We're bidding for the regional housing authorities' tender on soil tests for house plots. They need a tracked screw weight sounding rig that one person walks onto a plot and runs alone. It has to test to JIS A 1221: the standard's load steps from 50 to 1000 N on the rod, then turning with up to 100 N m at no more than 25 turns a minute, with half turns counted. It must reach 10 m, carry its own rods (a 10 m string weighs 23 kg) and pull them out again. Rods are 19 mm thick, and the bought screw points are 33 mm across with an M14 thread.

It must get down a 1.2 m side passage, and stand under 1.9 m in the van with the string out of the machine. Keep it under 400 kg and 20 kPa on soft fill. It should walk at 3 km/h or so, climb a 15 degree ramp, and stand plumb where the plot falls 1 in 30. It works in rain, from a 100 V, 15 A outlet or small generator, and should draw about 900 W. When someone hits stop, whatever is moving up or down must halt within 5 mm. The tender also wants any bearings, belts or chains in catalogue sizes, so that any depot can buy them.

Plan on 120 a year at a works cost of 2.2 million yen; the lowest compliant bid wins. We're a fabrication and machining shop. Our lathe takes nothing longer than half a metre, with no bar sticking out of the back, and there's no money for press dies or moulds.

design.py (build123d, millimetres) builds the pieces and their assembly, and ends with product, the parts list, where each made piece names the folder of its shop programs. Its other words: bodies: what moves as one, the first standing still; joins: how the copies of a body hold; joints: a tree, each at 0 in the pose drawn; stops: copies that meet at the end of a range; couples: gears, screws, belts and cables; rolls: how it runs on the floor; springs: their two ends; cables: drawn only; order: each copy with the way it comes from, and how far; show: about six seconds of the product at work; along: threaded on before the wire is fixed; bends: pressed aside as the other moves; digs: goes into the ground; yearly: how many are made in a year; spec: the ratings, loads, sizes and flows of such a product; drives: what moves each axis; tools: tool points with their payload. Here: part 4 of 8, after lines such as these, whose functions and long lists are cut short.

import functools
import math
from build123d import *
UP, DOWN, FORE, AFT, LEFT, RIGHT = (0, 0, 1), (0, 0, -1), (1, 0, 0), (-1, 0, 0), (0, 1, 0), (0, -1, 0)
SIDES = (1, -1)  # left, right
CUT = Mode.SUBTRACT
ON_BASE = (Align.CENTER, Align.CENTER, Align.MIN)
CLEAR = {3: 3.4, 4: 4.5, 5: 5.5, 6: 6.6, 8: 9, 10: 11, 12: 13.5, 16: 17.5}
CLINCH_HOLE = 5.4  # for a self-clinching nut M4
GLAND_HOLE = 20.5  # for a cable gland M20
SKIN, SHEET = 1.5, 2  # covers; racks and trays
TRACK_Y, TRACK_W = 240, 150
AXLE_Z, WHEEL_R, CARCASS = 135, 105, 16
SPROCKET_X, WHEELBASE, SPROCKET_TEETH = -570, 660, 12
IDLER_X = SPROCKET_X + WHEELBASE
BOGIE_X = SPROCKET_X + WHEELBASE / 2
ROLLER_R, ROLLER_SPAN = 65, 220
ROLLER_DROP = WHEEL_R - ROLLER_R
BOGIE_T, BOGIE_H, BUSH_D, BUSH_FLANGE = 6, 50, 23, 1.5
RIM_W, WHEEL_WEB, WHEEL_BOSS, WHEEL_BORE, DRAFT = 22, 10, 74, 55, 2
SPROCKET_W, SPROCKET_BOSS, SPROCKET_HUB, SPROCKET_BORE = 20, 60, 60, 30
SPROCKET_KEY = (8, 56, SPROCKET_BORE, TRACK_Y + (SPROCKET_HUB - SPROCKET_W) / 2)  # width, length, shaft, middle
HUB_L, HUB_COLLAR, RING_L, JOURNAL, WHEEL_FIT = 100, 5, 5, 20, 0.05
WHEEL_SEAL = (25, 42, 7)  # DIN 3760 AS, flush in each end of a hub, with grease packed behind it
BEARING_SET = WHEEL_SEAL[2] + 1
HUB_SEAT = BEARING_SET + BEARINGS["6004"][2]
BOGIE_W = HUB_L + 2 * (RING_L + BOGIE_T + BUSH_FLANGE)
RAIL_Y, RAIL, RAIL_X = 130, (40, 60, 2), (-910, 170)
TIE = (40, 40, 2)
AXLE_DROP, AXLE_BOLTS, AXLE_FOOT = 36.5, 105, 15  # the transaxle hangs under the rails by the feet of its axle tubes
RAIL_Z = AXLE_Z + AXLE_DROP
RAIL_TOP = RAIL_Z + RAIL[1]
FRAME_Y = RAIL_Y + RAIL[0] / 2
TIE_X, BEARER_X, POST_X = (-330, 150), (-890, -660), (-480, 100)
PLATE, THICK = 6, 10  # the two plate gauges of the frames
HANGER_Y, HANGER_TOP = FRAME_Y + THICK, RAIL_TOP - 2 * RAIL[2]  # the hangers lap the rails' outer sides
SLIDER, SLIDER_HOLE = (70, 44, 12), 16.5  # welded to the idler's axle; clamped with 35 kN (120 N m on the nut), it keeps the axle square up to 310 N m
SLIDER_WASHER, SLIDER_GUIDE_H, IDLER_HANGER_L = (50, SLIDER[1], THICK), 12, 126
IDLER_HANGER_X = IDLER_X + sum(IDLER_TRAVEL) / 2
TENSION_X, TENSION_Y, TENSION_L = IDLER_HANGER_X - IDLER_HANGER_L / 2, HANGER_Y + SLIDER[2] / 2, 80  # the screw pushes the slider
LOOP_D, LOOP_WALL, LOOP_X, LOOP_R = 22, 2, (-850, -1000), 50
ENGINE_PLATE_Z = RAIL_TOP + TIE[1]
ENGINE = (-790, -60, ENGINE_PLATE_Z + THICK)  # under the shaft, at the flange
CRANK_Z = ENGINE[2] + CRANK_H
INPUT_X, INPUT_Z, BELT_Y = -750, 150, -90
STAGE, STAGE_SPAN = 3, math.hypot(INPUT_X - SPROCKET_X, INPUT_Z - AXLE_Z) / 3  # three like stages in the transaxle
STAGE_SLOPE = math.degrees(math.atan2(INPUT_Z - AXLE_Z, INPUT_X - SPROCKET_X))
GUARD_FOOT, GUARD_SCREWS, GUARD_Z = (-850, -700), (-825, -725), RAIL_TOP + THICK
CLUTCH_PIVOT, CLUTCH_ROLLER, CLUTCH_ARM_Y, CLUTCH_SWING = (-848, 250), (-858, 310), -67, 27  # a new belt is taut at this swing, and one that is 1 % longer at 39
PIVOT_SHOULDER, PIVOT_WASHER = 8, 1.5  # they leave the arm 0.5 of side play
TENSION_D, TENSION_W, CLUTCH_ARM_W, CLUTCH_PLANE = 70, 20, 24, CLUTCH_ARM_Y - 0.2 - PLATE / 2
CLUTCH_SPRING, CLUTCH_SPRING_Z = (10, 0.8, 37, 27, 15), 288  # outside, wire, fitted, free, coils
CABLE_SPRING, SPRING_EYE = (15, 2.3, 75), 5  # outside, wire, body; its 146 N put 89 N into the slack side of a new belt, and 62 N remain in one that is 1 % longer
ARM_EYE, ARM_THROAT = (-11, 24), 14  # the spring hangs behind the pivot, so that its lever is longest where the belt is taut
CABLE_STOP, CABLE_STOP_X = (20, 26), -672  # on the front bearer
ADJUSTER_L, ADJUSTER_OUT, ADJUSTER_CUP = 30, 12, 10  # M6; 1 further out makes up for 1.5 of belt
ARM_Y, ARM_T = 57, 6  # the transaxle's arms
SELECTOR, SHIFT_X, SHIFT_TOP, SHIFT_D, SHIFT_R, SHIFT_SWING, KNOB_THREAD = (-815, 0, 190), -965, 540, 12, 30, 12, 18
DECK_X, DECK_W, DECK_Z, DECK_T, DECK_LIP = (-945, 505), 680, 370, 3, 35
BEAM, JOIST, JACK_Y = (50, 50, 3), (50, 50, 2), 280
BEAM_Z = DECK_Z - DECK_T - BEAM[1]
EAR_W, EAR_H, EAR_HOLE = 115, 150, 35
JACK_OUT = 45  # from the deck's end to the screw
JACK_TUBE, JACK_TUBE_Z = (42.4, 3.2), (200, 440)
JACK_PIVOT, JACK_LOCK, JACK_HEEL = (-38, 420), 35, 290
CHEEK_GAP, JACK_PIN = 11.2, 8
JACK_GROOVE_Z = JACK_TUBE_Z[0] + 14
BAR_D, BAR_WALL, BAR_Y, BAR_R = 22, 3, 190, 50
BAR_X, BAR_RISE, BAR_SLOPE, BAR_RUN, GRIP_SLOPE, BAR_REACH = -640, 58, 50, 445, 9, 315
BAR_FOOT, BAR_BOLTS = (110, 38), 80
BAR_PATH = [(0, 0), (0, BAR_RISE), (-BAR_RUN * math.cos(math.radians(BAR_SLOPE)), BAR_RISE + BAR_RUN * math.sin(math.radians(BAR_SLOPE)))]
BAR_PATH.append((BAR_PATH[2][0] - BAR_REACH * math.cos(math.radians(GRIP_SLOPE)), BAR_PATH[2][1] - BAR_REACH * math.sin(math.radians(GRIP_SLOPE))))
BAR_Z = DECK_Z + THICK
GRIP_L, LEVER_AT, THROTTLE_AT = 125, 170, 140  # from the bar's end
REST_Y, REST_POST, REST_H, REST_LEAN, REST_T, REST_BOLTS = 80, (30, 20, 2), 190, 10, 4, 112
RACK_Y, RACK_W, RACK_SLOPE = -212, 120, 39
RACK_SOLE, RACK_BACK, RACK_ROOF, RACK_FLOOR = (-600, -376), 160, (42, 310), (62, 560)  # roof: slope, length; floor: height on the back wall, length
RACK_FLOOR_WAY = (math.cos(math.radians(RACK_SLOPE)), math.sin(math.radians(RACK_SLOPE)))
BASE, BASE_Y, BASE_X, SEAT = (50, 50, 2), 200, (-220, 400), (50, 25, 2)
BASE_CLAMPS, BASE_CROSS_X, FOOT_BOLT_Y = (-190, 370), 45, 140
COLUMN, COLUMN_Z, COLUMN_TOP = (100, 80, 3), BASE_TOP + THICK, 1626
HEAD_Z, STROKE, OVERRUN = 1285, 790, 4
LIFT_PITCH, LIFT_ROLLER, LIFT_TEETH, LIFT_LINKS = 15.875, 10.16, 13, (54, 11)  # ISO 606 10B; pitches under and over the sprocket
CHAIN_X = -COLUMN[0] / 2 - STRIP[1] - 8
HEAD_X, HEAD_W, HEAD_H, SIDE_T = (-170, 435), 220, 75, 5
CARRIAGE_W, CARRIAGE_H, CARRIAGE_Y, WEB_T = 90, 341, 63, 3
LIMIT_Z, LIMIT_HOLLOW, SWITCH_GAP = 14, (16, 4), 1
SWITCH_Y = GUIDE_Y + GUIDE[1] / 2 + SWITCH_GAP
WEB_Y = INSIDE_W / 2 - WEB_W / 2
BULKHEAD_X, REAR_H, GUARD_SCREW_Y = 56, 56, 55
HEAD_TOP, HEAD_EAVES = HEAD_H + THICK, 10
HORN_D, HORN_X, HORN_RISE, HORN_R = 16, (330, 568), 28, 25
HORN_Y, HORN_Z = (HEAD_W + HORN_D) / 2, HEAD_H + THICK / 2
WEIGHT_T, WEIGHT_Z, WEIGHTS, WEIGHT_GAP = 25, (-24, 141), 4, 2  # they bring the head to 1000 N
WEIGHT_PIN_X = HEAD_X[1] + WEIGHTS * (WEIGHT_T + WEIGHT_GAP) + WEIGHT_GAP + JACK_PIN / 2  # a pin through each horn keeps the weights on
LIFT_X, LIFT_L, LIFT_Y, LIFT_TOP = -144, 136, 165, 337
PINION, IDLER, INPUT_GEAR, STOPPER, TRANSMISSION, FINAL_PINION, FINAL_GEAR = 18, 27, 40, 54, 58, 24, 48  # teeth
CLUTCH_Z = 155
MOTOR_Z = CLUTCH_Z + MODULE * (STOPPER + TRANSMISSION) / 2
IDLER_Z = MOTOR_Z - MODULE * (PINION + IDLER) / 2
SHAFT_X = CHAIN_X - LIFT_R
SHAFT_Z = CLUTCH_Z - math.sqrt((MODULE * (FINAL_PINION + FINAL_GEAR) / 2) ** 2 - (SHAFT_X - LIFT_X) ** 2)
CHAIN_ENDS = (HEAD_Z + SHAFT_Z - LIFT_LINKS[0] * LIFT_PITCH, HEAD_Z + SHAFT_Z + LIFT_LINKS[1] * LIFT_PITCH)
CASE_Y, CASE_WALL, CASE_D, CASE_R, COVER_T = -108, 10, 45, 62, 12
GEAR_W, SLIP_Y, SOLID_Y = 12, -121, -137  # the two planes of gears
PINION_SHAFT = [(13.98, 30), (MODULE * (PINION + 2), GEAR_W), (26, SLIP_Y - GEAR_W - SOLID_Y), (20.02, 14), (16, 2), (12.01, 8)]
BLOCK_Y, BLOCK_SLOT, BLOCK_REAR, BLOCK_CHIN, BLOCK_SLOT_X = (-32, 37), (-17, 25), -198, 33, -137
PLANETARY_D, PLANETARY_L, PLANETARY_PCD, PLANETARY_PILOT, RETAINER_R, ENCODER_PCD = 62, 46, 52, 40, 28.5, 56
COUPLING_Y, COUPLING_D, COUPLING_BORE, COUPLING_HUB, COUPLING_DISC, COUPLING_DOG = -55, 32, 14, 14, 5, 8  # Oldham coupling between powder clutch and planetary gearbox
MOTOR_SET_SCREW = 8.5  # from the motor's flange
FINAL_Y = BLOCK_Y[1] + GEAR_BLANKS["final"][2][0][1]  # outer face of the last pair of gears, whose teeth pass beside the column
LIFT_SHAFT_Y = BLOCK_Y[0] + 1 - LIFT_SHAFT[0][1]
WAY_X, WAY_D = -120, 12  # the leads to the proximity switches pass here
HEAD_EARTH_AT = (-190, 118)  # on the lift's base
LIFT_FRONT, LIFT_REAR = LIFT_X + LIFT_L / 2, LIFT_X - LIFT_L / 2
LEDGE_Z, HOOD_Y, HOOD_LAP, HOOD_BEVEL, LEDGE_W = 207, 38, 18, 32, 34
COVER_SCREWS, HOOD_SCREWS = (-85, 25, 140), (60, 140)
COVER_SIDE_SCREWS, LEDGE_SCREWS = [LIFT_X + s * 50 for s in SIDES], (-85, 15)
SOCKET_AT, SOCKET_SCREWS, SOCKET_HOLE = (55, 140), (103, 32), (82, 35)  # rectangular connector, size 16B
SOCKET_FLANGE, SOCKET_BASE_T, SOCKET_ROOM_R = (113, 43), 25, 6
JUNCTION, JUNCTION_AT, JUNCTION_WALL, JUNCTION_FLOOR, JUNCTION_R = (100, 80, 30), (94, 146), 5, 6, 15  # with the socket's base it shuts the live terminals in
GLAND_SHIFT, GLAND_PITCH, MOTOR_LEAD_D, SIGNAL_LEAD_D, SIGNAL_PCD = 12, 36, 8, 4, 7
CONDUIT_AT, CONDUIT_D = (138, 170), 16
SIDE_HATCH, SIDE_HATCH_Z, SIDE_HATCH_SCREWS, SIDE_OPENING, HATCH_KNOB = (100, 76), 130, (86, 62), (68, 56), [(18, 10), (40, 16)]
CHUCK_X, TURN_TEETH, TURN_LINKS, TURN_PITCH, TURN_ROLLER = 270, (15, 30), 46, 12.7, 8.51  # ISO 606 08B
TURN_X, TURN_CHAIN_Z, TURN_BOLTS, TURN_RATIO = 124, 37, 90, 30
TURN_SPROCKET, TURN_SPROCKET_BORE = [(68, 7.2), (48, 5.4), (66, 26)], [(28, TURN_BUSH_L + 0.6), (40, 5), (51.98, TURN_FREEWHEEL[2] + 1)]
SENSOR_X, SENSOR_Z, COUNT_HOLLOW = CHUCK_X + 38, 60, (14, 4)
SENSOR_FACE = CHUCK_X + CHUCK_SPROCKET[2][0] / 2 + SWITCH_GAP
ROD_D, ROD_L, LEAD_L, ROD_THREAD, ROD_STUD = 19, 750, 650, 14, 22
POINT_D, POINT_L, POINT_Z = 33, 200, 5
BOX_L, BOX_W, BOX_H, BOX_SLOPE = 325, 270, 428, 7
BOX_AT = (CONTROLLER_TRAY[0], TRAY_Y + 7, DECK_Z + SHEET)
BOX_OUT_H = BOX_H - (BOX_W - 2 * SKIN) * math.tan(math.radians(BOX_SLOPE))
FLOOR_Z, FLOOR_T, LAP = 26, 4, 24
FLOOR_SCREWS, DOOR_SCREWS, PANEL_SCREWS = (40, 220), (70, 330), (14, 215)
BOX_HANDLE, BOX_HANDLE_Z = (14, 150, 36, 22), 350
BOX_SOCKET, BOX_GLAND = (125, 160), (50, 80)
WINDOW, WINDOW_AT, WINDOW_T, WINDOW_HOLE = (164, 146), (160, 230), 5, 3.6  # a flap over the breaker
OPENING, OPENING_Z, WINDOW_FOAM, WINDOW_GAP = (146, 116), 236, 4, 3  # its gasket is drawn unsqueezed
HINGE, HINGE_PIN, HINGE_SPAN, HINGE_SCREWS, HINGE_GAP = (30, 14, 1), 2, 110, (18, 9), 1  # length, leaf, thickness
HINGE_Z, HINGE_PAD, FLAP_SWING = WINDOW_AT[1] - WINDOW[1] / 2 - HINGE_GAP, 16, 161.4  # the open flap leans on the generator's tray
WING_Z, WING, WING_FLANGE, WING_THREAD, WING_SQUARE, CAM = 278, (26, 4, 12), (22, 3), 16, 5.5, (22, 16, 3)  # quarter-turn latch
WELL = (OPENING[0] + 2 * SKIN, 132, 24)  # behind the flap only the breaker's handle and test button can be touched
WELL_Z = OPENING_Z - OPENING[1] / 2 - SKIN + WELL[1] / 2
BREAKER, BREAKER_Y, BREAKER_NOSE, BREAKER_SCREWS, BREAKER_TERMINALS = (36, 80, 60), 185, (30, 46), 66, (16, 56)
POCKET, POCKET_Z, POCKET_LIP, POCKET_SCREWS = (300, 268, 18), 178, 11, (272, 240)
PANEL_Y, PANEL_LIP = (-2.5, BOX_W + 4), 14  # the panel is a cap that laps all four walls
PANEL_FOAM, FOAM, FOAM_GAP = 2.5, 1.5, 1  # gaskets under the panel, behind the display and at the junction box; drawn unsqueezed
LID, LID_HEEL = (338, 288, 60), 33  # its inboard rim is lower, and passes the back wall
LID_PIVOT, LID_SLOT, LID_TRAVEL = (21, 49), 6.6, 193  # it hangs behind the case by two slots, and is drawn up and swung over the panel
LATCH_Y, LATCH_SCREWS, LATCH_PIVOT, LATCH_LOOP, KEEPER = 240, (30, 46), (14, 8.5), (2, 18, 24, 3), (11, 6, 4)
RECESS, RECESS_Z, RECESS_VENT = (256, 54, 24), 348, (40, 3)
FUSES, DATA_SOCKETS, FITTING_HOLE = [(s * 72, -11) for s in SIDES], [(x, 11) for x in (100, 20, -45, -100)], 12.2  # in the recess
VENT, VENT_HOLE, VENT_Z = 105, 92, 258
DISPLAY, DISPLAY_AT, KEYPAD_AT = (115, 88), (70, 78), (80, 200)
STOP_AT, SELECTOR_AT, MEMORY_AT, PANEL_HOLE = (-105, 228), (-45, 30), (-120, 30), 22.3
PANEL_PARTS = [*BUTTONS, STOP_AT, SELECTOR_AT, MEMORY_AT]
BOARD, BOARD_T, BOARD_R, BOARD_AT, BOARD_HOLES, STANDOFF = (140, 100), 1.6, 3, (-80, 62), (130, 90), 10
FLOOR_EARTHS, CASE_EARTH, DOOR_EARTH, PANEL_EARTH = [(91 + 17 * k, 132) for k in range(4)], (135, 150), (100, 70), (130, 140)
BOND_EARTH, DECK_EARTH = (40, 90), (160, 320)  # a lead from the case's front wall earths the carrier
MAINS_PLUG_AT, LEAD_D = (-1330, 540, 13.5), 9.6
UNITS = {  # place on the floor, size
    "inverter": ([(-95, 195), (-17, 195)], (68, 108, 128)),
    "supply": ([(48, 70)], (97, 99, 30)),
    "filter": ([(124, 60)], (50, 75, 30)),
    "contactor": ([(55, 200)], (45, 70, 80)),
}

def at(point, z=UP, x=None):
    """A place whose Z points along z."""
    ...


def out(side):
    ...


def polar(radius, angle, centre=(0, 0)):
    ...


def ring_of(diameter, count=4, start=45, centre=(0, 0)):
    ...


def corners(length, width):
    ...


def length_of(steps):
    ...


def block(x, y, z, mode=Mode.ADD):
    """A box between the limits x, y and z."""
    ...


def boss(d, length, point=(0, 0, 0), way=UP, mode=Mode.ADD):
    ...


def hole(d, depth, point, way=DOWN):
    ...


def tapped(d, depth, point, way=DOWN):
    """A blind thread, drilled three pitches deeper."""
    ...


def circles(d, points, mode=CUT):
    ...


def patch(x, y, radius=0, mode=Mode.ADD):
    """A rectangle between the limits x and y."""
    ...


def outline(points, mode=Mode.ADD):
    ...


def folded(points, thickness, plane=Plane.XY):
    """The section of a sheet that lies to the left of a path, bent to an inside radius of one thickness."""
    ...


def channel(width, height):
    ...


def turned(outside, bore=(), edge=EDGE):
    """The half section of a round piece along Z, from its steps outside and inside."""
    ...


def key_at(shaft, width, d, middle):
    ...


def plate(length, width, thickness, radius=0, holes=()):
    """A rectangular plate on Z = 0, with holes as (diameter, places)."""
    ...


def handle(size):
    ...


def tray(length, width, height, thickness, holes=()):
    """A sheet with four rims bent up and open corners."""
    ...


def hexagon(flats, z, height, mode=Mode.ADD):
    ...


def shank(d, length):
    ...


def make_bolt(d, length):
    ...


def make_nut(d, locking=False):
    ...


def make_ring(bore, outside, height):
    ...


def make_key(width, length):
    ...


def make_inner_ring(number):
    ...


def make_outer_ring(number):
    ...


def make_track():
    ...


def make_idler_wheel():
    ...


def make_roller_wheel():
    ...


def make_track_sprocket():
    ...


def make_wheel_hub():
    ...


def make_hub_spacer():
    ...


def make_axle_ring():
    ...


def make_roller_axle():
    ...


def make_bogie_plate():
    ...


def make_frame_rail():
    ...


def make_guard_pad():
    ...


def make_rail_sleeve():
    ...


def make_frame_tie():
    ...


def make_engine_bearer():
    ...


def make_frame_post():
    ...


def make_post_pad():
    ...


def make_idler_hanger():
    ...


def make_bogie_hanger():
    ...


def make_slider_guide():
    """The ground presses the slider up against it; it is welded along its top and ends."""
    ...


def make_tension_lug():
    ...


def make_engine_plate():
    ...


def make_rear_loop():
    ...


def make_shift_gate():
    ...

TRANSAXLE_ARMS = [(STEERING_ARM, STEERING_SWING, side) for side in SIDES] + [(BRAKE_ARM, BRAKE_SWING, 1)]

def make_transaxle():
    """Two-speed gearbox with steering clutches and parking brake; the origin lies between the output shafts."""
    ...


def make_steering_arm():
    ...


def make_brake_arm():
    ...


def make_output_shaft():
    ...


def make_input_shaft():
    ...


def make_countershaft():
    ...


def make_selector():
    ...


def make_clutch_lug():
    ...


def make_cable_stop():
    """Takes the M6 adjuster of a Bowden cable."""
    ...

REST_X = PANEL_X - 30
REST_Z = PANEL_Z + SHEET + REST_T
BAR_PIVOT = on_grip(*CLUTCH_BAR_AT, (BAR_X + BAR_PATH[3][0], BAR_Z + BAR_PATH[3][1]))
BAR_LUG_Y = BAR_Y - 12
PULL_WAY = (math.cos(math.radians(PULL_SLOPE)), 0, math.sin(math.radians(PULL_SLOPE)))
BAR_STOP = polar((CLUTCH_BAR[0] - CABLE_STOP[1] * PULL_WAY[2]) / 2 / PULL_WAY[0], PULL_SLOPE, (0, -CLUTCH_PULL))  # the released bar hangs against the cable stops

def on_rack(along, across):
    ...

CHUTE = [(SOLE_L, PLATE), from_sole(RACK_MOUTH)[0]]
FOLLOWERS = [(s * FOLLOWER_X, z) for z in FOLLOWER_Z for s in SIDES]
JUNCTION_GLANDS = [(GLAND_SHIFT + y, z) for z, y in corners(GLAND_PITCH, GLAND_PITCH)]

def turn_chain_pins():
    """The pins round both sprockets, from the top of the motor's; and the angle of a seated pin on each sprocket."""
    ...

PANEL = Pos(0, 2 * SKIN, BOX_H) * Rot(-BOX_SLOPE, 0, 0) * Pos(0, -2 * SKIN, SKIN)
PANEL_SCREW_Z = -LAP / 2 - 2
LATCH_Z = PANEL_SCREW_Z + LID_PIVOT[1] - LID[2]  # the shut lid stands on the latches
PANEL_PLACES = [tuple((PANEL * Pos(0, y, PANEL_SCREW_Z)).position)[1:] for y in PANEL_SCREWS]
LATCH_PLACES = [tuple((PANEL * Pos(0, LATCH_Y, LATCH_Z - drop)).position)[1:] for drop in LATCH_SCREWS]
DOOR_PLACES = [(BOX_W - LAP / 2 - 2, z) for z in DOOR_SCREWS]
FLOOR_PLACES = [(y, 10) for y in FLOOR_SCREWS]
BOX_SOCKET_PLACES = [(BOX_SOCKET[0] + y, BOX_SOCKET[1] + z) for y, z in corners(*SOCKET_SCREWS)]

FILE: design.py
DISPLAY_PLACES = [(DISPLAY_AT[0] + x, DISPLAY_AT[1] + y) for x, y in corners(DISPLAY[0] + 16, DISPLAY[1] - 10)]
BOARD_PLACES = [(BOARD_AT[0] + x, BOARD_AT[1] + y) for x, y in corners(*BOARD_HOLES)]
UNIT_PLACES = [(x, y + s * (size[1] / 2 + 7)) for places, size in UNITS.values() for x, y in places for s in SIDES]


def make_controller_case():
    with BuildPart() as part:
        extrude(folded(channel(BOX_L, BOX_W), SKIN), amount=BOX_H)
        with BuildSketch(Plane.YZ):
            outline([(2 * SKIN, BOX_H), (BOX_W, BOX_H), (BOX_W, BOX_OUT_H)])
        extrude(amount=BOX_L, both=True, mode=CUT)
        with BuildSketch(Plane.YZ):
            circles(CLEAR[4], DOOR_PLACES + FLOOR_PLACES, Mode.ADD)
            circles(CLINCH_HOLE, PANEL_PLACES + LATCH_PLACES, Mode.ADD)
        extrude(amount=BOX_L, both=True, mode=CUT)
        with BuildSketch(Plane.YZ):  # front: connector and vent
            with Locations(BOX_SOCKET):
                RectangleRounded(*SOCKET_HOLE, 3)
            circles(CLINCH_HOLE, BOX_SOCKET_PLACES, Mode.ADD)
            circles(4, [BOND_EARTH], Mode.ADD)
            with Locations((BOX_W / 2, VENT_Z)):
                RectangleRounded(VENT_HOLE, VENT_HOLE, 2)
        extrude(amount=BOX_L, mode=CUT)
        with BuildSketch(Plane.YZ):  # rear: window and supply lead
            with Locations((WINDOW_AT[0], OPENING_Z)):
                RectangleRounded(*OPENING, 3)
            circles(GLAND_HOLE, [BOX_GLAND], Mode.ADD)
        extrude(amount=-BOX_L, mode=CUT)
        for side in SIDES:
            hole(CLEAR[6], BOX_L, (BOX_L / 2, (BOX_W + side * BOX_HANDLE[1]) / 2, BOX_HANDLE_Z), AFT)
        hole(4, SKIN, (CASE_EARTH[0], 0, CASE_EARTH[1]), LEFT)
    return part.part


def make_controller_door():
    width = BOX_L - 2 * SKIN
    with BuildPart() as part:
        extrude(folded([(width / 2, BOX_W - LAP), (width / 2, BOX_W), (-width / 2, BOX_W), (-width / 2, BOX_W - LAP)], SKIN, Plane.XY.offset(FLOOR_Z + 1)), amount=BOX_OUT_H - FLOOR_Z - 1)
        for y, z in DOOR_PLACES:
            hole(CLINCH_HOLE, BOX_L, (BOX_L / 2, y, z), AFT)
        with BuildSketch(Plane.XZ.offset(-BOX_W)):
            with Locations((0, RECESS_Z)):
                RectangleRounded(RECESS[0] - 2 * SKIN, RECESS[1] - 2 * SKIN, 2)
            circles(4, [DOOR_EARTH], Mode.ADD)
            circles(CLEAR[4], [(x, POCKET_Z + z) for x, z in corners(*POCKET_SCREWS)], Mode.ADD)
        extrude(amount=SKIN, mode=CUT)
    return part.part


def make_door_recess():
    """A pan behind the door's opening; warm air leaves downward through its roof, where no rain reaches."""
    with BuildPart() as part:
        add(tray(*RECESS, SKIN))  # its corners, like the panel's and the lid's, are welded shut; the beads are left out
        with BuildSketch(Plane.XZ):
            with Locations((0, RECESS[2] / 2 + 3)):
                with GridLocations(RECESS_VENT[0] + 7, 2 * RECESS_VENT[1], 5, 2):
                    SlotOverall(*RECESS_VENT)
        extrude(amount=RECESS[1], mode=CUT)
        for place in FUSES + DATA_SOCKETS:
            hole(FITTING_HOLE, SKIN, (*place, 0), UP)
    return part.part


def make_fuse_holder():
    """Z = 0 is the panel's face."""
    with BuildPart() as part:
        revolve(turned([(16, 3), (13, 17)], edge=1), Axis.Z)
        boss(12, 10, way=DOWN)
        boss(10, 28, way=DOWN)
    return part.part


def make_data_socket():
    with BuildPart() as part:
        hexagon(16, 0, 3)
        revolve(turned([(12, 5), (15, 9)], edge=1), Axis.Z)  # with its cap on
        boss(12, 10, way=DOWN)
    return part.part


def make_vent_filter():
    """Y points up; its louvres fall outward, in front of the filter mat."""
    clear, pitch = VENT_HOLE - 8, 12
    with BuildPart() as part:
        with BuildSketch():
            RectangleRounded(VENT, VENT, 5)
        extrude(amount=7)
        with BuildSketch():
            RectangleRounded(VENT_HOLE - 1, VENT_HOLE - 1, 2)
        extrude(amount=-12)
        with BuildSketch(Plane.YZ):
            with GridLocations(pitch, 1, clear // pitch, 1):
                outline([(-6, 7), (1, 7), (8, 0), (1, 0)])
        extrude(amount=clear / 2, both=True, mode=CUT)
    return part.part


def make_door_pocket():
    """Z = 0 is its outer face; papers go in behind the lip at +Y."""
    length, height, depth = POCKET
    with BuildPart() as part:
        add(tray(length, height, depth + SKIN, SKIN, [(CLEAR[4], corners(*POCKET_SCREWS))]))
        block((-length / 2, length / 2), (height / 2 - SKIN, height / 2), (POCKET_LIP, depth + SKIN), CUT)
    return part.part


def make_pocket_standoff():
    with BuildPart() as part:
        hexagon(7, 0, POCKET[2])
        hole(4, POCKET[2], (0, 0, 0), UP)
    return part.part


def make_controller_floor():
    width = BOX_L - 2 * SKIN
    with BuildPart() as part:
        extrude(folded([(width / 2, 0), (width / 2, FLOOR_Z), (-width / 2, FLOOR_Z), (-width / 2, 0)], FLOOR_T, Plane.XZ.offset(-2 * SKIN)), amount=BOX_W - 2 * SKIN, dir=LEFT)
        for y, z in FLOOR_PLACES:
            hole(4, BOX_L, (BOX_L / 2, y, z), AFT)
        with BuildSketch(Plane.XY.offset(FLOOR_Z)):
            circles(4, UNIT_PLACES + FLOOR_EARTHS, Mode.ADD)
            circles(3, BOARD_PLACES, Mode.ADD)
        extrude(amount=-FLOOR_T, mode=CUT)
    return part.part


def make_control_panel():
    half, (high, low) = BOX_L / 2 + SKIN, [(y, SKIN) for y in PANEL_Y]
    with BuildPart() as part:
        extrude(folded([(half, -LAP), (half, SKIN), (-half, SKIN), (-half, -LAP)], SKIN, Plane.XZ.offset(-PANEL_Y[0] - 4)), amount=PANEL_Y[1] - PANEL_Y[0] - 8, dir=LEFT)
        extrude(folded([polar(PANEL_LIP, BOX_SLOPE - 90, low), low, high, polar(PANEL_LIP, BOX_SLOPE - 90, high)], SKIN, Plane.YZ), amount=half - 2 * SKIN, both=True)
        for y in PANEL_SCREWS:
            hole(CLEAR[4], 2 * half, (half, y, PANEL_SCREW_Z), AFT)
        with BuildSketch():
            with Locations(DISPLAY_AT):
                RectangleRounded(*DISPLAY, 3)
            with Locations(KEYPAD_AT):
                SlotOverall(30, 6)  # for the keypad's tail
            circles(CLEAR[4], DISPLAY_PLACES, Mode.ADD)
            circles(PANEL_HOLE, PANEL_PARTS, Mode.ADD)
            circles(4, [PANEL_EARTH], Mode.ADD)
        extrude(amount=SKIN, mode=CUT)
    return part.part


def gasket(outside, inside, thickness, screws=(), radii=(2, 3)):
    with BuildPart() as part:
        with BuildSketch():
            RectangleRounded(*outside, radii[0])
            RectangleRounded(*inside, radii[1], mode=CUT)
            if screws:
                circles(CLEAR[4], screws)
        extrude(amount=thickness)
    return part.part


def make_panel_gasket():
    return gasket((BOX_L - 1, BOX_W + 2), (BOX_L - 20, BOX_W - 18), PANEL_FOAM)


def make_window_gasket():
    return gasket([size + WINDOW[0] - OPENING[0] for size in OPENING], OPENING, WINDOW_FOAM)


def make_display_gasket():
    return gasket((DISPLAY[0] + 28, DISPLAY[1] + 12), DISPLAY, FOAM, [(x - DISPLAY_AT[0], y - DISPLAY_AT[1]) for x, y in DISPLAY_PLACES])


LID_PIVOT_Y = LID[1] / 2 - LID_PIVOT[0]


def make_controller_lid():
    """Z = 0 is its outer face, and +Y the end that it swings about."""
    length, width, depth = LID
    with BuildPart() as part:
        add(tray(*LID, SKIN))
        block((-length / 2, length / 2), (width / 2 - SKIN, width / 2), (LID_HEEL, depth), CUT)
        with BuildSketch(Plane.YZ):
            with Locations((LID_PIVOT_Y - LID_TRAVEL / 2, LID_PIVOT[1])):
                SlotOverall(LID_TRAVEL + 6, LID_SLOT)
        extrude(amount=length, both=True, mode=CUT)
    return part.part


def make_lid_keeper():
    return plate(*KEEPER, 1)


def make_lid_latch():
    """Z = 0 lies on the wall, and Y = 0 is its top."""
    with BuildPart() as part:
        with BuildSketch():
            patch((-11, 11), (-LATCH_SCREWS[1] - 6, 0), 3)
            circles(CLEAR[4], [(0, -drop) for drop in LATCH_SCREWS])
        extrude(amount=SKIN)
        with BuildSketch(Plane.YZ):
            outline([(0, SKIN), (0, 11), (-LATCH_PIVOT[0] - 4, 12), (-LATCH_SCREWS[0] + 6, 6), (-LATCH_SCREWS[0] + 6, SKIN)])  # its lever is drawn shut, in one with the base
        extrude(amount=7.5, both=True)
        hole(LATCH_LOOP[0] + 0.2, 20, (10, -LATCH_PIVOT[0], LATCH_PIVOT[1]), AFT)
    return part.part


def make_latch_loop():
    wire, span, _, _ = LATCH_LOOP
    with BuildPart() as part:
        add(handle(LATCH_LOOP))
        boss(wire + 0.1, span + wire + 1, (-(span + wire + 1) / 2, 0, 0), FORE)
    return part.part


def make_controller_handle():
    with BuildPart() as part:
        add(handle(BOX_HANDLE))
        for side in SIDES:
            tapped(6, 11, (side * BOX_HANDLE[1] / 2, 0, 0), UP)
    return part.part


HINGE_HOLES = [(s * HINGE_SCREWS[0] / 2, HINGE_SCREWS[1]) for s in SIDES]
CAM_DEPTH = WINDOW_T + WINDOW_GAP + SKIN


def make_controller_window():
    screws = [(s * HINGE_SPAN / 2 + x, HINGE_Z + y - WINDOW_AT[1]) for s in SIDES for x, y in HINGE_HOLES]
    return plate(*WINDOW, WINDOW_T, 3, [(WINDOW_HOLE, screws), (WING_THREAD + 0.3, [(0, WING_Z - WINDOW_AT[1])])])


def make_hinge_pad():
    return plate(HINGE[0], HINGE_PAD, WINDOW_GAP + WINDOW_T, 2, [(3, [(x, 0) for x, _ in HINGE_HOLES])])


def hinge_leaf(knuckles):
    """It lies on Z = 0, with the pin's axis along X."""
    length, leaf, thickness = HINGE
    radius = HINGE_PIN / 2 + thickness
    with BuildPart() as part:
        with BuildSketch():
            patch((-length / 2, length / 2), (radius + 0.3, leaf))
            for knuckle in knuckles:
                patch(knuckle, (0.5, leaf))
            circles(CLEAR[3], HINGE_HOLES)
        extrude(amount=thickness)
        for start, end in knuckles:
            boss(2 * radius, end - start, (start, 0, radius), FORE)
    return part.part


def make_flap_hinge():
    length, _, thickness = HINGE
    with BuildPart() as part:
        add(hinge_leaf([(-length / 2, -length / 6), (length / 6, length / 2)]))
        boss(HINGE_PIN, length, (-length / 2, 0, HINGE_PIN / 2 + thickness), FORE)
    return part.part


def make_flap_hinge_leaf():
    length, _, thickness = HINGE
    with BuildPart() as part:
        add(hinge_leaf([(0.1 - length / 6, length / 6 - 0.1)]))
        hole(HINGE_PIN + 0.1, length, (-length / 2, 0, HINGE_PIN / 2 + thickness), FORE)
    return part.part


def make_flap_latch():
    """Z = 0 is the flap's outer face."""
    d, height = WING_FLANGE
    with BuildPart() as part:
        boss(d, height)
        block((WING[1] / 2, d / 3), (WING[1] / 2, d / 3), (0, 2 * height))  # it stops the wing both ways
        boss(WING_THREAD, CAM_DEPTH - 0.1, way=DOWN)
        hole(8.1, CAM_DEPTH + 2 * height, (0, 0, 2 * height))
    return part.part


def make_latch_wing():
    foot = WING_FLANGE[1] + 0.1
    with BuildPart() as part:
        with BuildSketch(Plane.YZ) as blade:
            patch((-WING[0] / 2, WING[0] / 2), (foot, foot + WING[2]))
            fillet(blade.vertices().group_by(Axis.Y)[-1], 6)
        extrude(amount=WING[1] / 2, both=True)
        boss(8, foot + CAM_DEPTH, (0, 0, foot), DOWN)
        with BuildSketch(Plane.XY.offset(-CAM_DEPTH)):
            Rectangle(WING_SQUARE, WING_SQUARE)
        extrude(amount=0.2 - CAM[2])
        hole(4, 10, (0, 0, -CAM_DEPTH - CAM[2]), UP)
    return part.part


def make_latch_cam():
    """Z = 0 bears behind the case's wall; its bevels draw the flap onto the gasket."""
    reach, width, thickness = CAM
    half = [(width / 2 - 5, 0), (width / 2, 0.8 - thickness), (width / 2, -thickness)]
    with BuildPart() as part:
        with BuildSketch(Plane.XZ):
            outline([*half, *[(-x, z) for x, z in half[::-1]]])
        extrude(amount=-reach)
        boss(width - 2, thickness, way=DOWN)
        Box(WING_SQUARE, WING_SQUARE, 2 * thickness, mode=CUT)
    return part.part


def make_breaker_well():
    """Z = 0 is its back, and Y points up; it is welded all round behind the flap's opening."""
    with BuildPart() as part:
        add(tray(*WELL, SKIN))
        with BuildSketch():
            with Locations((WINDOW_AT[0] - BREAKER_Y, OPENING_Z - WELL_Z)):
                RectangleRounded(BREAKER_NOSE[0] + 0.6, BREAKER_NOSE[1] + 0.6, 1)
                circles(CLEAR[4], [(0, s * BREAKER_SCREWS / 2) for s in SIDES], Mode.ADD)
        extrude(amount=SKIN, mode=CUT)
    return part.part


def make_breaker():
    """For mounting behind a panel, whose back is Z = 0; the supply goes to the upper terminals."""
    width, height, depth = BREAKER
    with BuildPart() as part:
        block((-width / 2, width / 2), (-height / 2, height / 2), (-depth, 0))
        with BuildSketch():
            RectangleRounded(*BREAKER_NOSE, 1)
        extrude(amount=6)
        block((-8, 8), (4, 11), (0, 17))  # handle
        boss(7, 9, (0, -14, 0))  # test button
        for side in SIDES:
            hole(4, 8, (0, side * BREAKER_SCREWS / 2, 0))
        for place in corners(*BREAKER_TERMINALS):
            boss(5.6, 3, (*place, -depth), DOWN)
    return part.part


def make_display():
    with BuildPart() as part:
        block((-DISPLAY[0] / 2 - 14, DISPLAY[0] / 2 + 14), (-DISPLAY[1] / 2 - 6, DISPLAY[1] / 2 + 6), (-28, 0))
        with BuildSketch():
            RectangleRounded(DISPLAY[0] - 1, DISPLAY[1] - 1, 3)
        extrude(amount=FOAM_GAP + 2)
        for x, y in DISPLAY_PLACES:
            hole(4, 10, (x - DISPLAY_AT[0], y - DISPLAY_AT[1], 0))
    return part.part


def make_keypad():
    with BuildPart() as part:
        with BuildSketch():
            RectangleRounded(86, 80, 4)
        extrude(amount=1.5)
        with GridLocations(19, 18, 4, 4):
            Box(15, 14, 3, align=ON_BASE)
    return part.part


def make_button(cap, height):
    """Panel switch for a 22.3 hole; Z = 0 is the panel's face."""
    with BuildPart() as part:
        boss(29, 7)
        boss(22, height)
        boss(cap, 8, (0, 0, height - 8))
        fillet(part.edges().sort_by(Axis.Z)[-1], 3)
        boss(22, 16, way=DOWN)
        boss(19, 42, way=DOWN)
    return part.part


def make_control_switch():
    with BuildPart() as part:
        add(make_button(22, 12))
        with BuildSketch(Plane.XY.offset(8)):
            SlotOverall(20, 6)
        extrude(amount=16)
    return part.part


def make_unit(name):
    """A cased electric unit with two feet and two rows of terminals on top."""
    width, length, height = UNITS[name][1]
    with BuildPart() as part:
        Box(width, length, height, align=ON_BASE)
        with BuildSketch():
            RectangleRounded(min(width, 30), length + 26, 3)
            circles(CLEAR[4], [(0, s * (length / 2 + 7)) for s in SIDES])
        extrude(amount=2)
        for side in SIDES:
            block((-width / 2, width / 2), (side * (length / 2 - 14), side * length / 2), (height - 10, height), CUT)
            with Locations((0, side * (length / 2 - 7), height - 10)):
                with GridLocations(width / 4.5, 1, 4, 1):
                    Cylinder(2.8, 3, align=ON_BASE)
    return part.part


def make_earth_lug():
    with BuildPart() as part:
        with BuildSketch():
            Circle(8.5 / 2)
            patch((0, 7.6), (-1.7, 1.7))
            Circle(4.3 / 2, mode=CUT)
        extrude(amount=0.8)
        boss(4, 4.8, (7, 0, 2), FORE)
        hole(2.4, 4.8, (7, 0, 2), FORE)
    return part.part


def make_earth_stud():
    with BuildPart() as part:
        boss(4, 10)
    return part.part


def make_mains_plug():
    """NEMA 5-15P; Z = 0 is its face, and the cord leaves along Z."""
    with BuildPart() as part:
        for z, size in ((5, (26, 27, 8)), (26, (16.6, 14.6, 6))):
            with BuildSketch(Plane.XY.offset(z)):
                RectangleRounded(*size)
        loft()
        extrude(part.faces().sort_by(Axis.Z)[0], amount=5)
        boss(LEAD_D + 3, 46)  # bend relief
        with Locations(*[(side * 6.35, 5.2, -17.5) for side in SIDES]):
            Box(1.52, 6.35, 17.5, align=ON_BASE)
        boss(4.75, 20.6, (0, -6.7, 0), DOWN)  # earth pin
    return part.part


def make_standoff():
    with BuildPart() as part:
        hexagon(5.5, 0, STANDOFF)
        shank(3, 6)
        hole(3, 7, (0, 0, STANDOFF))
    return part.part


def make_control_board():
    return plate(*BOARD, BOARD_T, BOARD_R, [(3.2, corners(*BOARD_HOLES))])


# Where the pieces stand


def upright(x, y, z, thickness):
    """For a plate in the XZ plane whose middle lies at y."""
    return at((x, y + thickness / 2, z), RIGHT)


def geared(x, y, z, way, phase=0):
    """On a shaft across the head, turned by its phase."""
    return HEAD * at((x, y, z), way, (math.cos(math.radians(phase)), 0, math.sin(math.radians(phase))))


def meshing(phase, teeth, other_teeth, bearing):
    """The phase at which a gear that lies in this bearing meshes with the given one."""
    return bearing + 180 - (0.5 - (bearing - phase) * teeth / 360) * 360 / other_teeth


def in_rack(along, across, y=0, z=None):
    x, height = on_rack(along, across)
    way, normal = (RACK_FLOOR_WAY[0], 0, RACK_FLOOR_WAY[1]), (-RACK_FLOOR_WAY[1], 0, RACK_FLOOR_WAY[0])
    return RACK * (at((x, y, height), way, normal) if z else at((x, y, height), normal, way))


def flipped(z=0):
    return at((0, 0, z), DOWN)


ROLLERS = [(BOGIE_X + a * ROLLER_SPAN / 2, s, AXLE_Z - ROLLER_DROP) for s in SIDES for a in SIDES]
HUBS = [at((x, s * (TRACK_Y - HUB_L / 2), z), out(s)) for x, s, z in [(IDLER_X, s, AXLE_Z) for s in SIDES] + ROLLERS]
OUTPUTS = [at((SPROCKET_X, 0, AXLE_Z), out(s)) for s in SIDES]
AXLE_ENDS = [at((x, s * (TRACK_Y + reach), AXLE_Z), out(s)) for x, reach in ((SPROCKET_X, SPROCKET_HUB - SPROCKET_W / 2), (IDLER_X, HUB_L / 2 + RING_L), (BOGIE_X, BOGIE_W / 2 + 0.3)) for s in SIDES]
AXLE_PLACES = [(SPROCKET_X + a * AXLE_BOLTS / 2, s * RAIL_Y) for s in SIDES for a in SIDES]
ARMS = [at((SPROCKET_X + x, s * ARM_Y, AXLE_Z + z), out(s), tuple(Vector(0, 0, reach).rotate(Axis.Y, -swing / 2))) for ((x, z), reach, _), swing, s in TRANSAXLE_ARMS]
GUARD_PADS = [at((x, -RAIL_Y, z), way) for z, way in ((RAIL_TOP, UP), (RAIL_Z, DOWN)) for x in GUARD_SCREWS]
POSTS = [(x, s * RAIL_Y) for x in POST_X for s in SIDES]

CRANK, INPUT = at((ENGINE[0], ENGINE[1], CRANK_Z), RIGHT), at((INPUT_X, 0, INPUT_Z), RIGHT)
COUNTERSHAFTS = [at((x, -s * 41, z), out(s)) for s, (x, z) in zip(SIDES, [polar(k * STAGE_SPAN, STAGE_SLOPE, (SPROCKET_X, AXLE_Z)) for k in (1, 2)])]
PULLEY_PLACES = [at((ENGINE[0], BELT_Y, CRANK_Z), RIGHT), at((INPUT_X, BELT_Y, INPUT_Z), RIGHT)]
TENSIONER = at((CLUTCH_ROLLER[0], CLUTCH_ARM_Y - PLATE - 0.2, CLUTCH_ROLLER[1]), RIGHT)
JACK_ENDS = [(DECK_X[1] + JACK_OUT, 1), (DECK_X[0] - JACK_OUT, -1)]
JACK_PLACES = [(x, s * JACK_Y, way) for x, way in JACK_ENDS for s in SIDES]
JACKS = [Location((x, y, 0), (0, 0, 90 - 90 * way)) for x, y, way in JACK_PLACES]
EARS = [(x - way * (JACK_OUT + EAR_W / 2), s) for x, way in JACK_ENDS for s in SIDES]
CABLE_STOPS = [at((CABLE_STOP_X, CLUTCH_PLANE, ENGINE_PLATE_Z + CABLE_STOP[1] / 2), FORE)]
CABLE_STOPS += [at((BAR_PIVOT[0] + BAR_STOP[0], s * (BAR_LUG_Y + PLATE - CABLE_STOP[0] / 2), BAR_PIVOT[1] + BAR_STOP[1]), PULL_WAY, LEFT) for s in SIDES]
LOOP_REACH = SPRING_EYE / 2 + math.sqrt((CABLE_SPRING[0] / 2 - CABLE_SPRING[1]) ** 2 - (PLATE / 2) ** 2)
SPRING_HOOK = Vector(CLUTCH_PIVOT[0] + ARM_EYE[0], CLUTCH_PLANE, CLUTCH_PIVOT[1] + ARM_EYE[1])
CABLE_SPRING_AT = at(SPRING_HOOK, tuple((CABLE_STOPS[0].position - SPRING_HOOK).normalized())) * Pos(0, 0, LOOP_REACH)
ADJUSTER_AT = CABLE_STOPS[0] * Pos(0, 0, PLATE + ADJUSTER_OUT)
PIVOT_AT = at((CLUTCH_PIVOT[0], CLUTCH_ARM_Y + PIVOT_WASHER, CLUTCH_PIVOT[1]), RIGHT)
CLUTCH_SPRING_AT = at((RAIL_X[0] + CLUTCH_SPRING[1] / 2, CLUTCH_PLANE, CLUTCH_SPRING_Z), FORE)
JACK_BOSSES = [jack * at((JACK_TUBE[0] / 2, 0, JACK_GROOVE_Z), FORE) for jack in JACKS]
CHEEK_Y = CHEEK_GAP / 2 + PLATE
LOCK_PINS = [at((x + way * JACK_PIVOT[0], y + math.copysign(CHEEK_Y, y), JACK_PIVOT[1] - JACK_LOCK), out(math.copysign(1, y))) for x, y, way in JACK_PLACES]
BAR_WAY = (-math.cos(math.radians(GRIP_SLOPE)), 0, -math.sin(math.radians(GRIP_SLOPE)))
BAR_ENDS = [at((BAR_X + BAR_PATH[3][0], s * BAR_Y, BAR_Z + BAR_PATH[3][1]), BAR_WAY, (BAR_WAY[2], 0, -BAR_WAY[0])) for s in SIDES]
LEVERS = [end * Pos(0, 0, -LEVER_AT) for end in BAR_ENDS]
THROTTLE = BAR_ENDS[1] * at((0, 0, -THROTTLE_AT), FORE, DOWN)
BAR_PLACES = [(BAR_X + a * BAR_BOLTS / 2, s * BAR_Y) for s in SIDES for a in SIDES]
REST = Pos(REST_X, 0, REST_Z) * Rot(0, REST_LEAN, 0)
REST_TOP = (REST * Pos(0, 0, REST_H)).position
RACK = Pos(RACK_SOLE[0], RACK_Y - RACK_W / 2, DECK_Z)
CHUTE_WAY = (Vector(CHUTE[1]) - Vector(CHUTE[0])).normalized()
ROD_NEST = ROD_D * math.cos(math.radians(30))
SPARE_RODS = [(ROD_D / 2, k * ROD_D) for k in (-2.5, -1.5, -0.5, 0.5, 1.5, 2.5)]  # for travel the string's rods lie in every other hollow above, so that the keeper holds all six pairs down
CLAMP_PLACES = [(x, s * BASE_Y) for x in BASE_CLAMPS for s in SIDES]
MAST_PLACES = corners(2 * BASE_CROSS_X, 2 * FOOT_BOLT_Y)
STRIP_AT = at((-COLUMN[0] / 2, 0, sum(CHAIN_ENDS) / 2), AFT, UP)
LINKS = [at((CHAIN_X, 0, z + s * LIFT_PITCH / 2), LEFT, UP) for s, z in zip(SIDES, CHAIN_ENDS)]
HEAD = Pos(0, 0, HEAD_Z)
STUDS = [HEAD * at((x, s * CARRIAGE_Y, z), out(s)) for s in SIDES for x, z in FOLLOWERS]
SWITCHES = [HEAD * at((0, s * SWITCH_Y, LIMIT_Z), out(s)) for s in SIDES] + [HEAD * at((SENSOR_FACE, 0, SENSOR_Z), FORE)]
WEIGHT_X = [HEAD_X[1] + WEIGHT_GAP + k * (WEIGHT_T + WEIGHT_GAP) for k in range(WEIGHTS)]
WEIGHT_PINS = [HEAD * at((WEIGHT_PIN_X, s * (HORN_Y + HORN_D / 2), HORN_Z), out(s)) for s in SIDES]
CASE, COVER = geared(LIFT_X, CASE_Y, 0, RIGHT), geared(LIFT_X, CASE_Y - CASE_D, 0, RIGHT)
IDLER_PHASE = meshing(0, PINION, IDLER, -90)
INPUT_PHASE, SOLID_PHASE = meshing(IDLER_PHASE, IDLER, INPUT_GEAR, -90), meshing(0, STOPPER, TRANSMISSION, -90)
FINAL_PHASE = meshing(0, FINAL_GEAR, FINAL_PINION, math.degrees(math.atan2(CLUTCH_Z - SHAFT_Z, LIFT_X - SHAFT_X)))
PINION_AT = geared(LIFT_X, SLIP_Y + PINION_SHAFT[0][1], MOTOR_Z, RIGHT)
CLUTCH_HUB, CLUTCH_SHAFT = [geared(LIFT_X, CASE_Y, CLUTCH_Z, RIGHT, phase) for phase in (INPUT_PHASE, SOLID_PHASE)]
PLANETARY_OUT, LIFT_SHAFT_AT = geared(LIFT_X, BLOCK_SLOT[1], CLUTCH_Z, LEFT, FINAL_PHASE), geared(SHAFT_X, LIFT_SHAFT_Y, SHAFT_Z, LEFT)
PLANETARY_IN = geared(LIFT_X, COUPLING_Y + COUPLING_HUB + COUPLING_DISC, CLUTCH_Z, LEFT, SOLID_PHASE + 90)
COUPLING_HUBS = [geared(LIFT_X, COUPLING_Y + COUPLING_HUB, CLUTCH_Z, RIGHT, SOLID_PHASE), PLANETARY_IN]
STOPPER_AT, PINION_END = geared(LIFT_X, SOLID_Y, MOTOR_Z, RIGHT), geared(LIFT_X, FINAL_Y, CLUTCH_Z, LEFT)
SHAFT_BEARINGS = [geared(SHAFT_X, y, SHAFT_Z, way) for y, way in zip(BLOCK_SLOT, (RIGHT, LEFT))]
SIDE_HATCH_AT = HEAD * at((LIFT_X, LIFT_Y, SIDE_HATCH_Z), LEFT)
SIDE_HATCH_PLACES = [SIDE_HATCH_AT * Pos(*corner) for corner in corners(*SIDE_HATCH_SCREWS)]
COUPLING_PLACES = [hub * at((-12, 0, z), AFT) for hub, z in ((CASE * Pos(0, MOTOR_Z, 0), MOTOR_SET_SCREW), *[(hub, COUPLING_HUB / 2) for hub in COUPLING_HUBS])]
IDLER_END = geared(LIFT_X, SLIP_Y - 10, IDLER_Z, RIGHT)
BLOCK, ENCODER = geared(0, BLOCK_Y[1], 0, RIGHT), geared(SHAFT_X, BLOCK_Y[0], SHAFT_Z, RIGHT, 45)
RETAINERS = [HEAD * at((x, BLOCK_Y[1], z), LEFT) for x, z in ring_of(2 * RETAINER_R, 2, centre=(SHAFT_X, SHAFT_Z))]
TURN_PHASES = turn_chain_pins()[1]
TURN, CHUCK = HEAD * Pos(TURN_X, 0, 0) * Rot(0, 0, TURN_PHASES[0]), HEAD * Pos(CHUCK_X, 0, 0)
SPINDLE_AT = CHUCK * Rot(0, 0, TURN_PHASES[1])
TURN_SPROCKET_Z = TURN_CHAIN_Z - TURN_SPROCKET[0][1] / 2
FREEWHEEL_Z = TURN_SPROCKET_Z + length_of(TURN_SPROCKET_BORE[:2])
STRING = Pos(CHUCK_X, 0, POINT_Z) * Rot(0, 0, TURN_PHASES[1])
RODS = [STRING * Pos(0, 0, POINT_L + LEAD_L + k * ROD_L) for k in range(2)] + [in_rack(SHEET + k * ROD_L, RACK_FLOOR[0] + z, y, True) for z, y in SPARE_RODS for k in range(2)]
BOX = Pos(*BOX_AT)
TOP = BOX * PANEL
SOCKET_BASE = HEAD * at((LIFT_REAR - SKIN - FOAM_GAP, *SOCKET_AT), AFT, RIGHT)
JUNCTION_BOX = HEAD * at((LIFT_REAR + FOAM_GAP, *JUNCTION_AT), FORE)
LEAD_GLANDS = [JUNCTION_BOX * Pos(*place, JUNCTION[2]) for place in JUNCTION_GLANDS]
SIGNAL_WAYS = ring_of(SIGNAL_PCD, 3, 90)
SOCKETS = [SOCKET_BASE * Pos(0, 0, SOCKET_BASE_T), BOX * at((BOX_L / 2, *BOX_SOCKET), FORE)]
SOCKET_PLACES = [socket * Pos(*corner) for socket in SOCKETS for corner in corners(*SOCKET_SCREWS)]
GLANDS = [HEAD * at((LIFT_FRONT + SKIN, *CONDUIT_AT), FORE), BOX * at((-BOX_L / 2, *BOX_GLAND), AFT)]
EARTH_STUDS = [at((CASE_EARTH[0], 0, CASE_EARTH[1]), LEFT, UP), at((DOOR_EARTH[0], BOX_W, DOOR_EARTH[1]), RIGHT, UP), PANEL * at((*PANEL_EARTH, SKIN), DOWN, AFT), at((BOX_L / 2 - SKIN, *BOND_EARTH), FORE, DOWN)]
BOX_EARTHS = [at((*place, FLOOR_Z), UP, LEFT) for place in FLOOR_EARTHS] + [stud * Pos(0, 0, SKIN) for stud in EARTH_STUDS]
EARTHS = [HEAD * at((*HEAD_EARTH_AT, HEAD_TOP), UP, FORE), at((*DECK_EARTH, DECK_Z), UP, AFT)] + [BOX * place for place in BOX_EARTHS]
HANDLE_PLACES = [BOX * at((s * (BOX_L / 2 - SKIN), (BOX_W + a * BOX_HANDLE[1]) / 2, BOX_HANDLE_Z), (-s, 0, 0)) for s in SIDES for a in SIDES]
MAINS_PLUG = at(MAINS_PLUG_AT, FORE)
WAYS = [HEAD * at((WAY_X, s * WEB_Y, HEAD_H - THICK), DOWN) for s in SIDES] + [HEAD * at((BULKHEAD_X + THICK, WEB_Y, SENSOR_Z), FORE)]
HOOD_PLACES, LEDGE_PLACES = [[HEAD * at((LIFT_REAR - SKIN, y, LEDGE_Z - HOOD_LAP / 2), AFT) for y in screws] for screws in (HOOD_SCREWS, LEDGE_SCREWS)]
PANEL_AT, DOOR_AT, FLOOR_AT, LATCH_AT = [[BOX * at((s * BOX_L / 2, *place), (s, 0, 0)) for s in SIDES for place in places] for places in (PANEL_PLACES, DOOR_PLACES, FLOOR_PLACES, LATCH_PLACES)]
LID_AT = BOX * Pos(0, *PANEL_PLACES[0]) * at((0, -LID_PIVOT[1], LID_PIVOT_Y - LID_TRAVEL), LEFT)
LATCHES = [TOP * at((s * BOX_L / 2, LATCH_Y, LATCH_Z), (s, 0, 0), out(s)) for s in SIDES]
LATCH_LOOPS = [latch * at((0, -LATCH_PIVOT[0], LATCH_PIVOT[1]), RIGHT) for latch in LATCHES]
REAR_WALL = BOX * at((-BOX_L / 2, WINDOW_AT[0], 0), AFT, RIGHT)
HINGES = [REAR_WALL * Pos(s * HINGE_SPAN / 2, HINGE_Z, WINDOW_GAP + WINDOW_T) for s in SIDES]
HINGE_PLACES = [hinge * Pos(x, -s * y) for s in SIDES for hinge in HINGES for x, y in HINGE_HOLES]
WING_AT = REAR_WALL * Pos(0, WING_Z, WINDOW_GAP + WINDOW_T)
BREAKER_AT = at((SKIN + WELL[2] - BOX_L / 2, BREAKER_Y, OPENING_Z), AFT, RIGHT)
RECESS_AT = at((0, BOX_W - SKIN - RECESS[2], RECESS_Z), LEFT)
FITTINGS = [BOX * RECESS_AT * Pos(*place, SKIN) for place in FUSES + DATA_SOCKETS]
POCKET_PLACES = [BOX * at((x, BOX_W, POCKET_Z + z), LEFT) for x, z in corners(*POCKET_SCREWS)]


def copies(piece, places):
    return [place * piece for place in places]


def shifted(places, z):
    return [place * Pos(0, 0, z) for place in places]


def behind(places, z):
    return [place * flipped(-z) for place in places]


def both_ends(places, length, inset):
    """Two places on each axis that face away from each other."""
    return [place * end for place in places for end in (flipped(inset), Pos(0, 0, length - inset))]


def on_floor(name):
    return [BOX * Pos(x, y, FLOOR_Z) for x, y in UNITS[name][0]]


if __name__ == "__main__":
    large_washer = {5: make_ring(5.3, 15, 1.2), 6: make_ring(6.4, 18, 1.6), 8: make_ring(8.4, 30, 2), 10: make_ring(10.5, 40, 2.5)}
    assembly = Compound(children=[
        *copies(make_frame_rail(), [at((RAIL_X[0], s * RAIL_Y, RAIL_Z + RAIL[1] / 2), FORE) for s in SIDES]),  # Frame rail
        *copies(make_rail_sleeve(), [Pos(x, y, RAIL_Z) for x, y in AXLE_PLACES]),  # Rail sleeve
        *copies(make_frame_tie(), [at((x, RAIL_Y - RAIL[0] / 2, RAIL_Z + RAIL[1] / 2), RIGHT) for x in TIE_X]),  # Frame tie
        *copies(make_engine_bearer(), [at((x, FRAME_Y, RAIL_TOP + TIE[1] / 2), RIGHT) for x in BEARER_X]),  # Engine bearer
        *copies(make_frame_post(), [Pos(x, y, RAIL_TOP) for x, y in POSTS]),  # Frame post
        *copies(make_post_pad(), [Pos(x, y, BEAM_Z - THICK) for x, y in POSTS]),  # Post pad
        *copies(make_idler_hanger(), [upright(IDLER_HANGER_X, s * (FRAME_Y + THICK / 2), AXLE_Z, THICK) for s in SIDES]),  # Idler hanger
        *copies(make_bogie_hanger(), [upright(BOGIE_X, s * (FRAME_Y + THICK / 2), AXLE_Z, THICK) for s in SIDES]),  # Bogie hanger
        *copies(make_tension_lug(), [at((TENSION_X - THICK, s * TENSION_Y, AXLE_Z), FORE) for s in SIDES]),  # Tension lug
        *copies(make_slider_guide(), [upright(IDLER_HANGER_X, s * (HANGER_Y + THICK / 2), AXLE_Z + (SLIDER[1] + SLIDER_GUIDE_H) / 2, THICK) for s in SIDES]),  # Slider guide
        Pos(*ENGINE[:2], ENGINE_PLATE_Z) * make_engine_plate(),  # Engine plate-1
        at((LOOP_X[0], 0, RAIL_Z - LOOP_D / 2), AFT) * make_rear_loop(),  # Rear loop-1
        Pos(RAIL_X[0], 0, RAIL_TOP) * make_shift_gate(),  # Shift gate-1
        PIVOT_AT * Pos(0, 0, -THICK) * make_clutch_lug(),  # Clutch lug-1
        *copies(make_guard_pad(), GUARD_PADS),  # Guard pad
        *copies(make_cable_stop(), CABLE_STOPS),  # Cable stop

        *copies(make_track(), [at((BOGIE_X, s * TRACK_Y, AXLE_Z), RIGHT) for s in SIDES]),  # Track
        Pos(SPROCKET_X, 0, AXLE_Z) * make_transaxle(),  # Transaxle-1
        *copies(make_output_shaft(), OUTPUTS),  # Output shaft
        *copies(make_countershaft(), COUNTERSHAFTS),  # Countershaft
        INPUT * make_input_shaft(),  # Input shaft-1
        at(SELECTOR, AFT) * make_selector(),  # Selector-1
        *copies(make_steering_arm(), ARMS[:2]),  # Steering arm
        ARMS[2] * make_brake_arm(),  # Brake arm-1
        *copies(make_ring(10.5, 20, 2), [at((x, y, RAIL_Z - AXLE_FOOT), DOWN) for x, y in AXLE_PLACES]),  # Transaxle washer
        *copies(make_bolt(10, 90), [at((x, y, RAIL_Z - AXLE_FOOT - 2), DOWN) for x, y in AXLE_PLACES]),  # Transaxle bolt
        *copies(make_nut(10, True), [Pos(x, y, RAIL_TOP) for x, y in AXLE_PLACES]),  # Transaxle nut
        *copies(make_key(*SPROCKET_KEY[:2]), [key_at(shaft, SPROCKET_KEY[0], *SPROCKET_KEY[2:]) for shaft in OUTPUTS]),  # Track sprocket key
        *copies(make_track_sprocket(), shifted(OUTPUTS, TRACK_Y - SPROCKET_W / 2)),  # Track sprocket
        *copies(large_washer[10], AXLE_ENDS),  # Axle washer
        *copies(make_bolt(10, 20), shifted(AXLE_ENDS, 2.5)),  # Axle bolt with thread lock
        *copies(make_wheel_hub(), HUBS),  # Wheel hub
        *copies(make_idler_wheel(), both_ends(HUBS[:2], HUB_L, RIM_W)),  # Idler wheel
        *copies(make_roller_wheel(), both_ends(HUBS[2:], HUB_L, RIM_W)),  # Roller wheel
        *copies(make_outer_ring("6004"), both_ends(HUBS, HUB_L, HUB_SEAT)),  # Wheel bearing outer ring
        *copies(make_inner_ring("6004"), both_ends(HUBS, HUB_L, HUB_SEAT)),  # Wheel bearing inner ring
        *copies(make_hub_spacer(), shifted(HUBS, HUB_SEAT)),  # Hub spacer
        *copies(make_ring(*WHEEL_SEAL), both_ends(HUBS, HUB_L, WHEEL_SEAL[2])),  # Wheel seal
        *copies(make_axle_ring(), both_ends(HUBS, HUB_L, BEARING_SET)),  # Axle ring
        *copies(make_roller_axle(), shifted(HUBS[2:], -RING_L)),  # Roller axle
        *copies(make_bolt(10, 20), both_ends(HUBS[2:], HUB_L, -RING_L - BOGIE_T)),  # Roller bolt with thread lock
        *copies(make_bogie_plate(), [upright(BOGIE_X, s * (TRACK_Y - a * (HUB_L + 2 * RING_L + BOGIE_T) / 2), AXLE_Z, BOGIE_T) for s in SIDES for a in SIDES]),  # Bogie plate
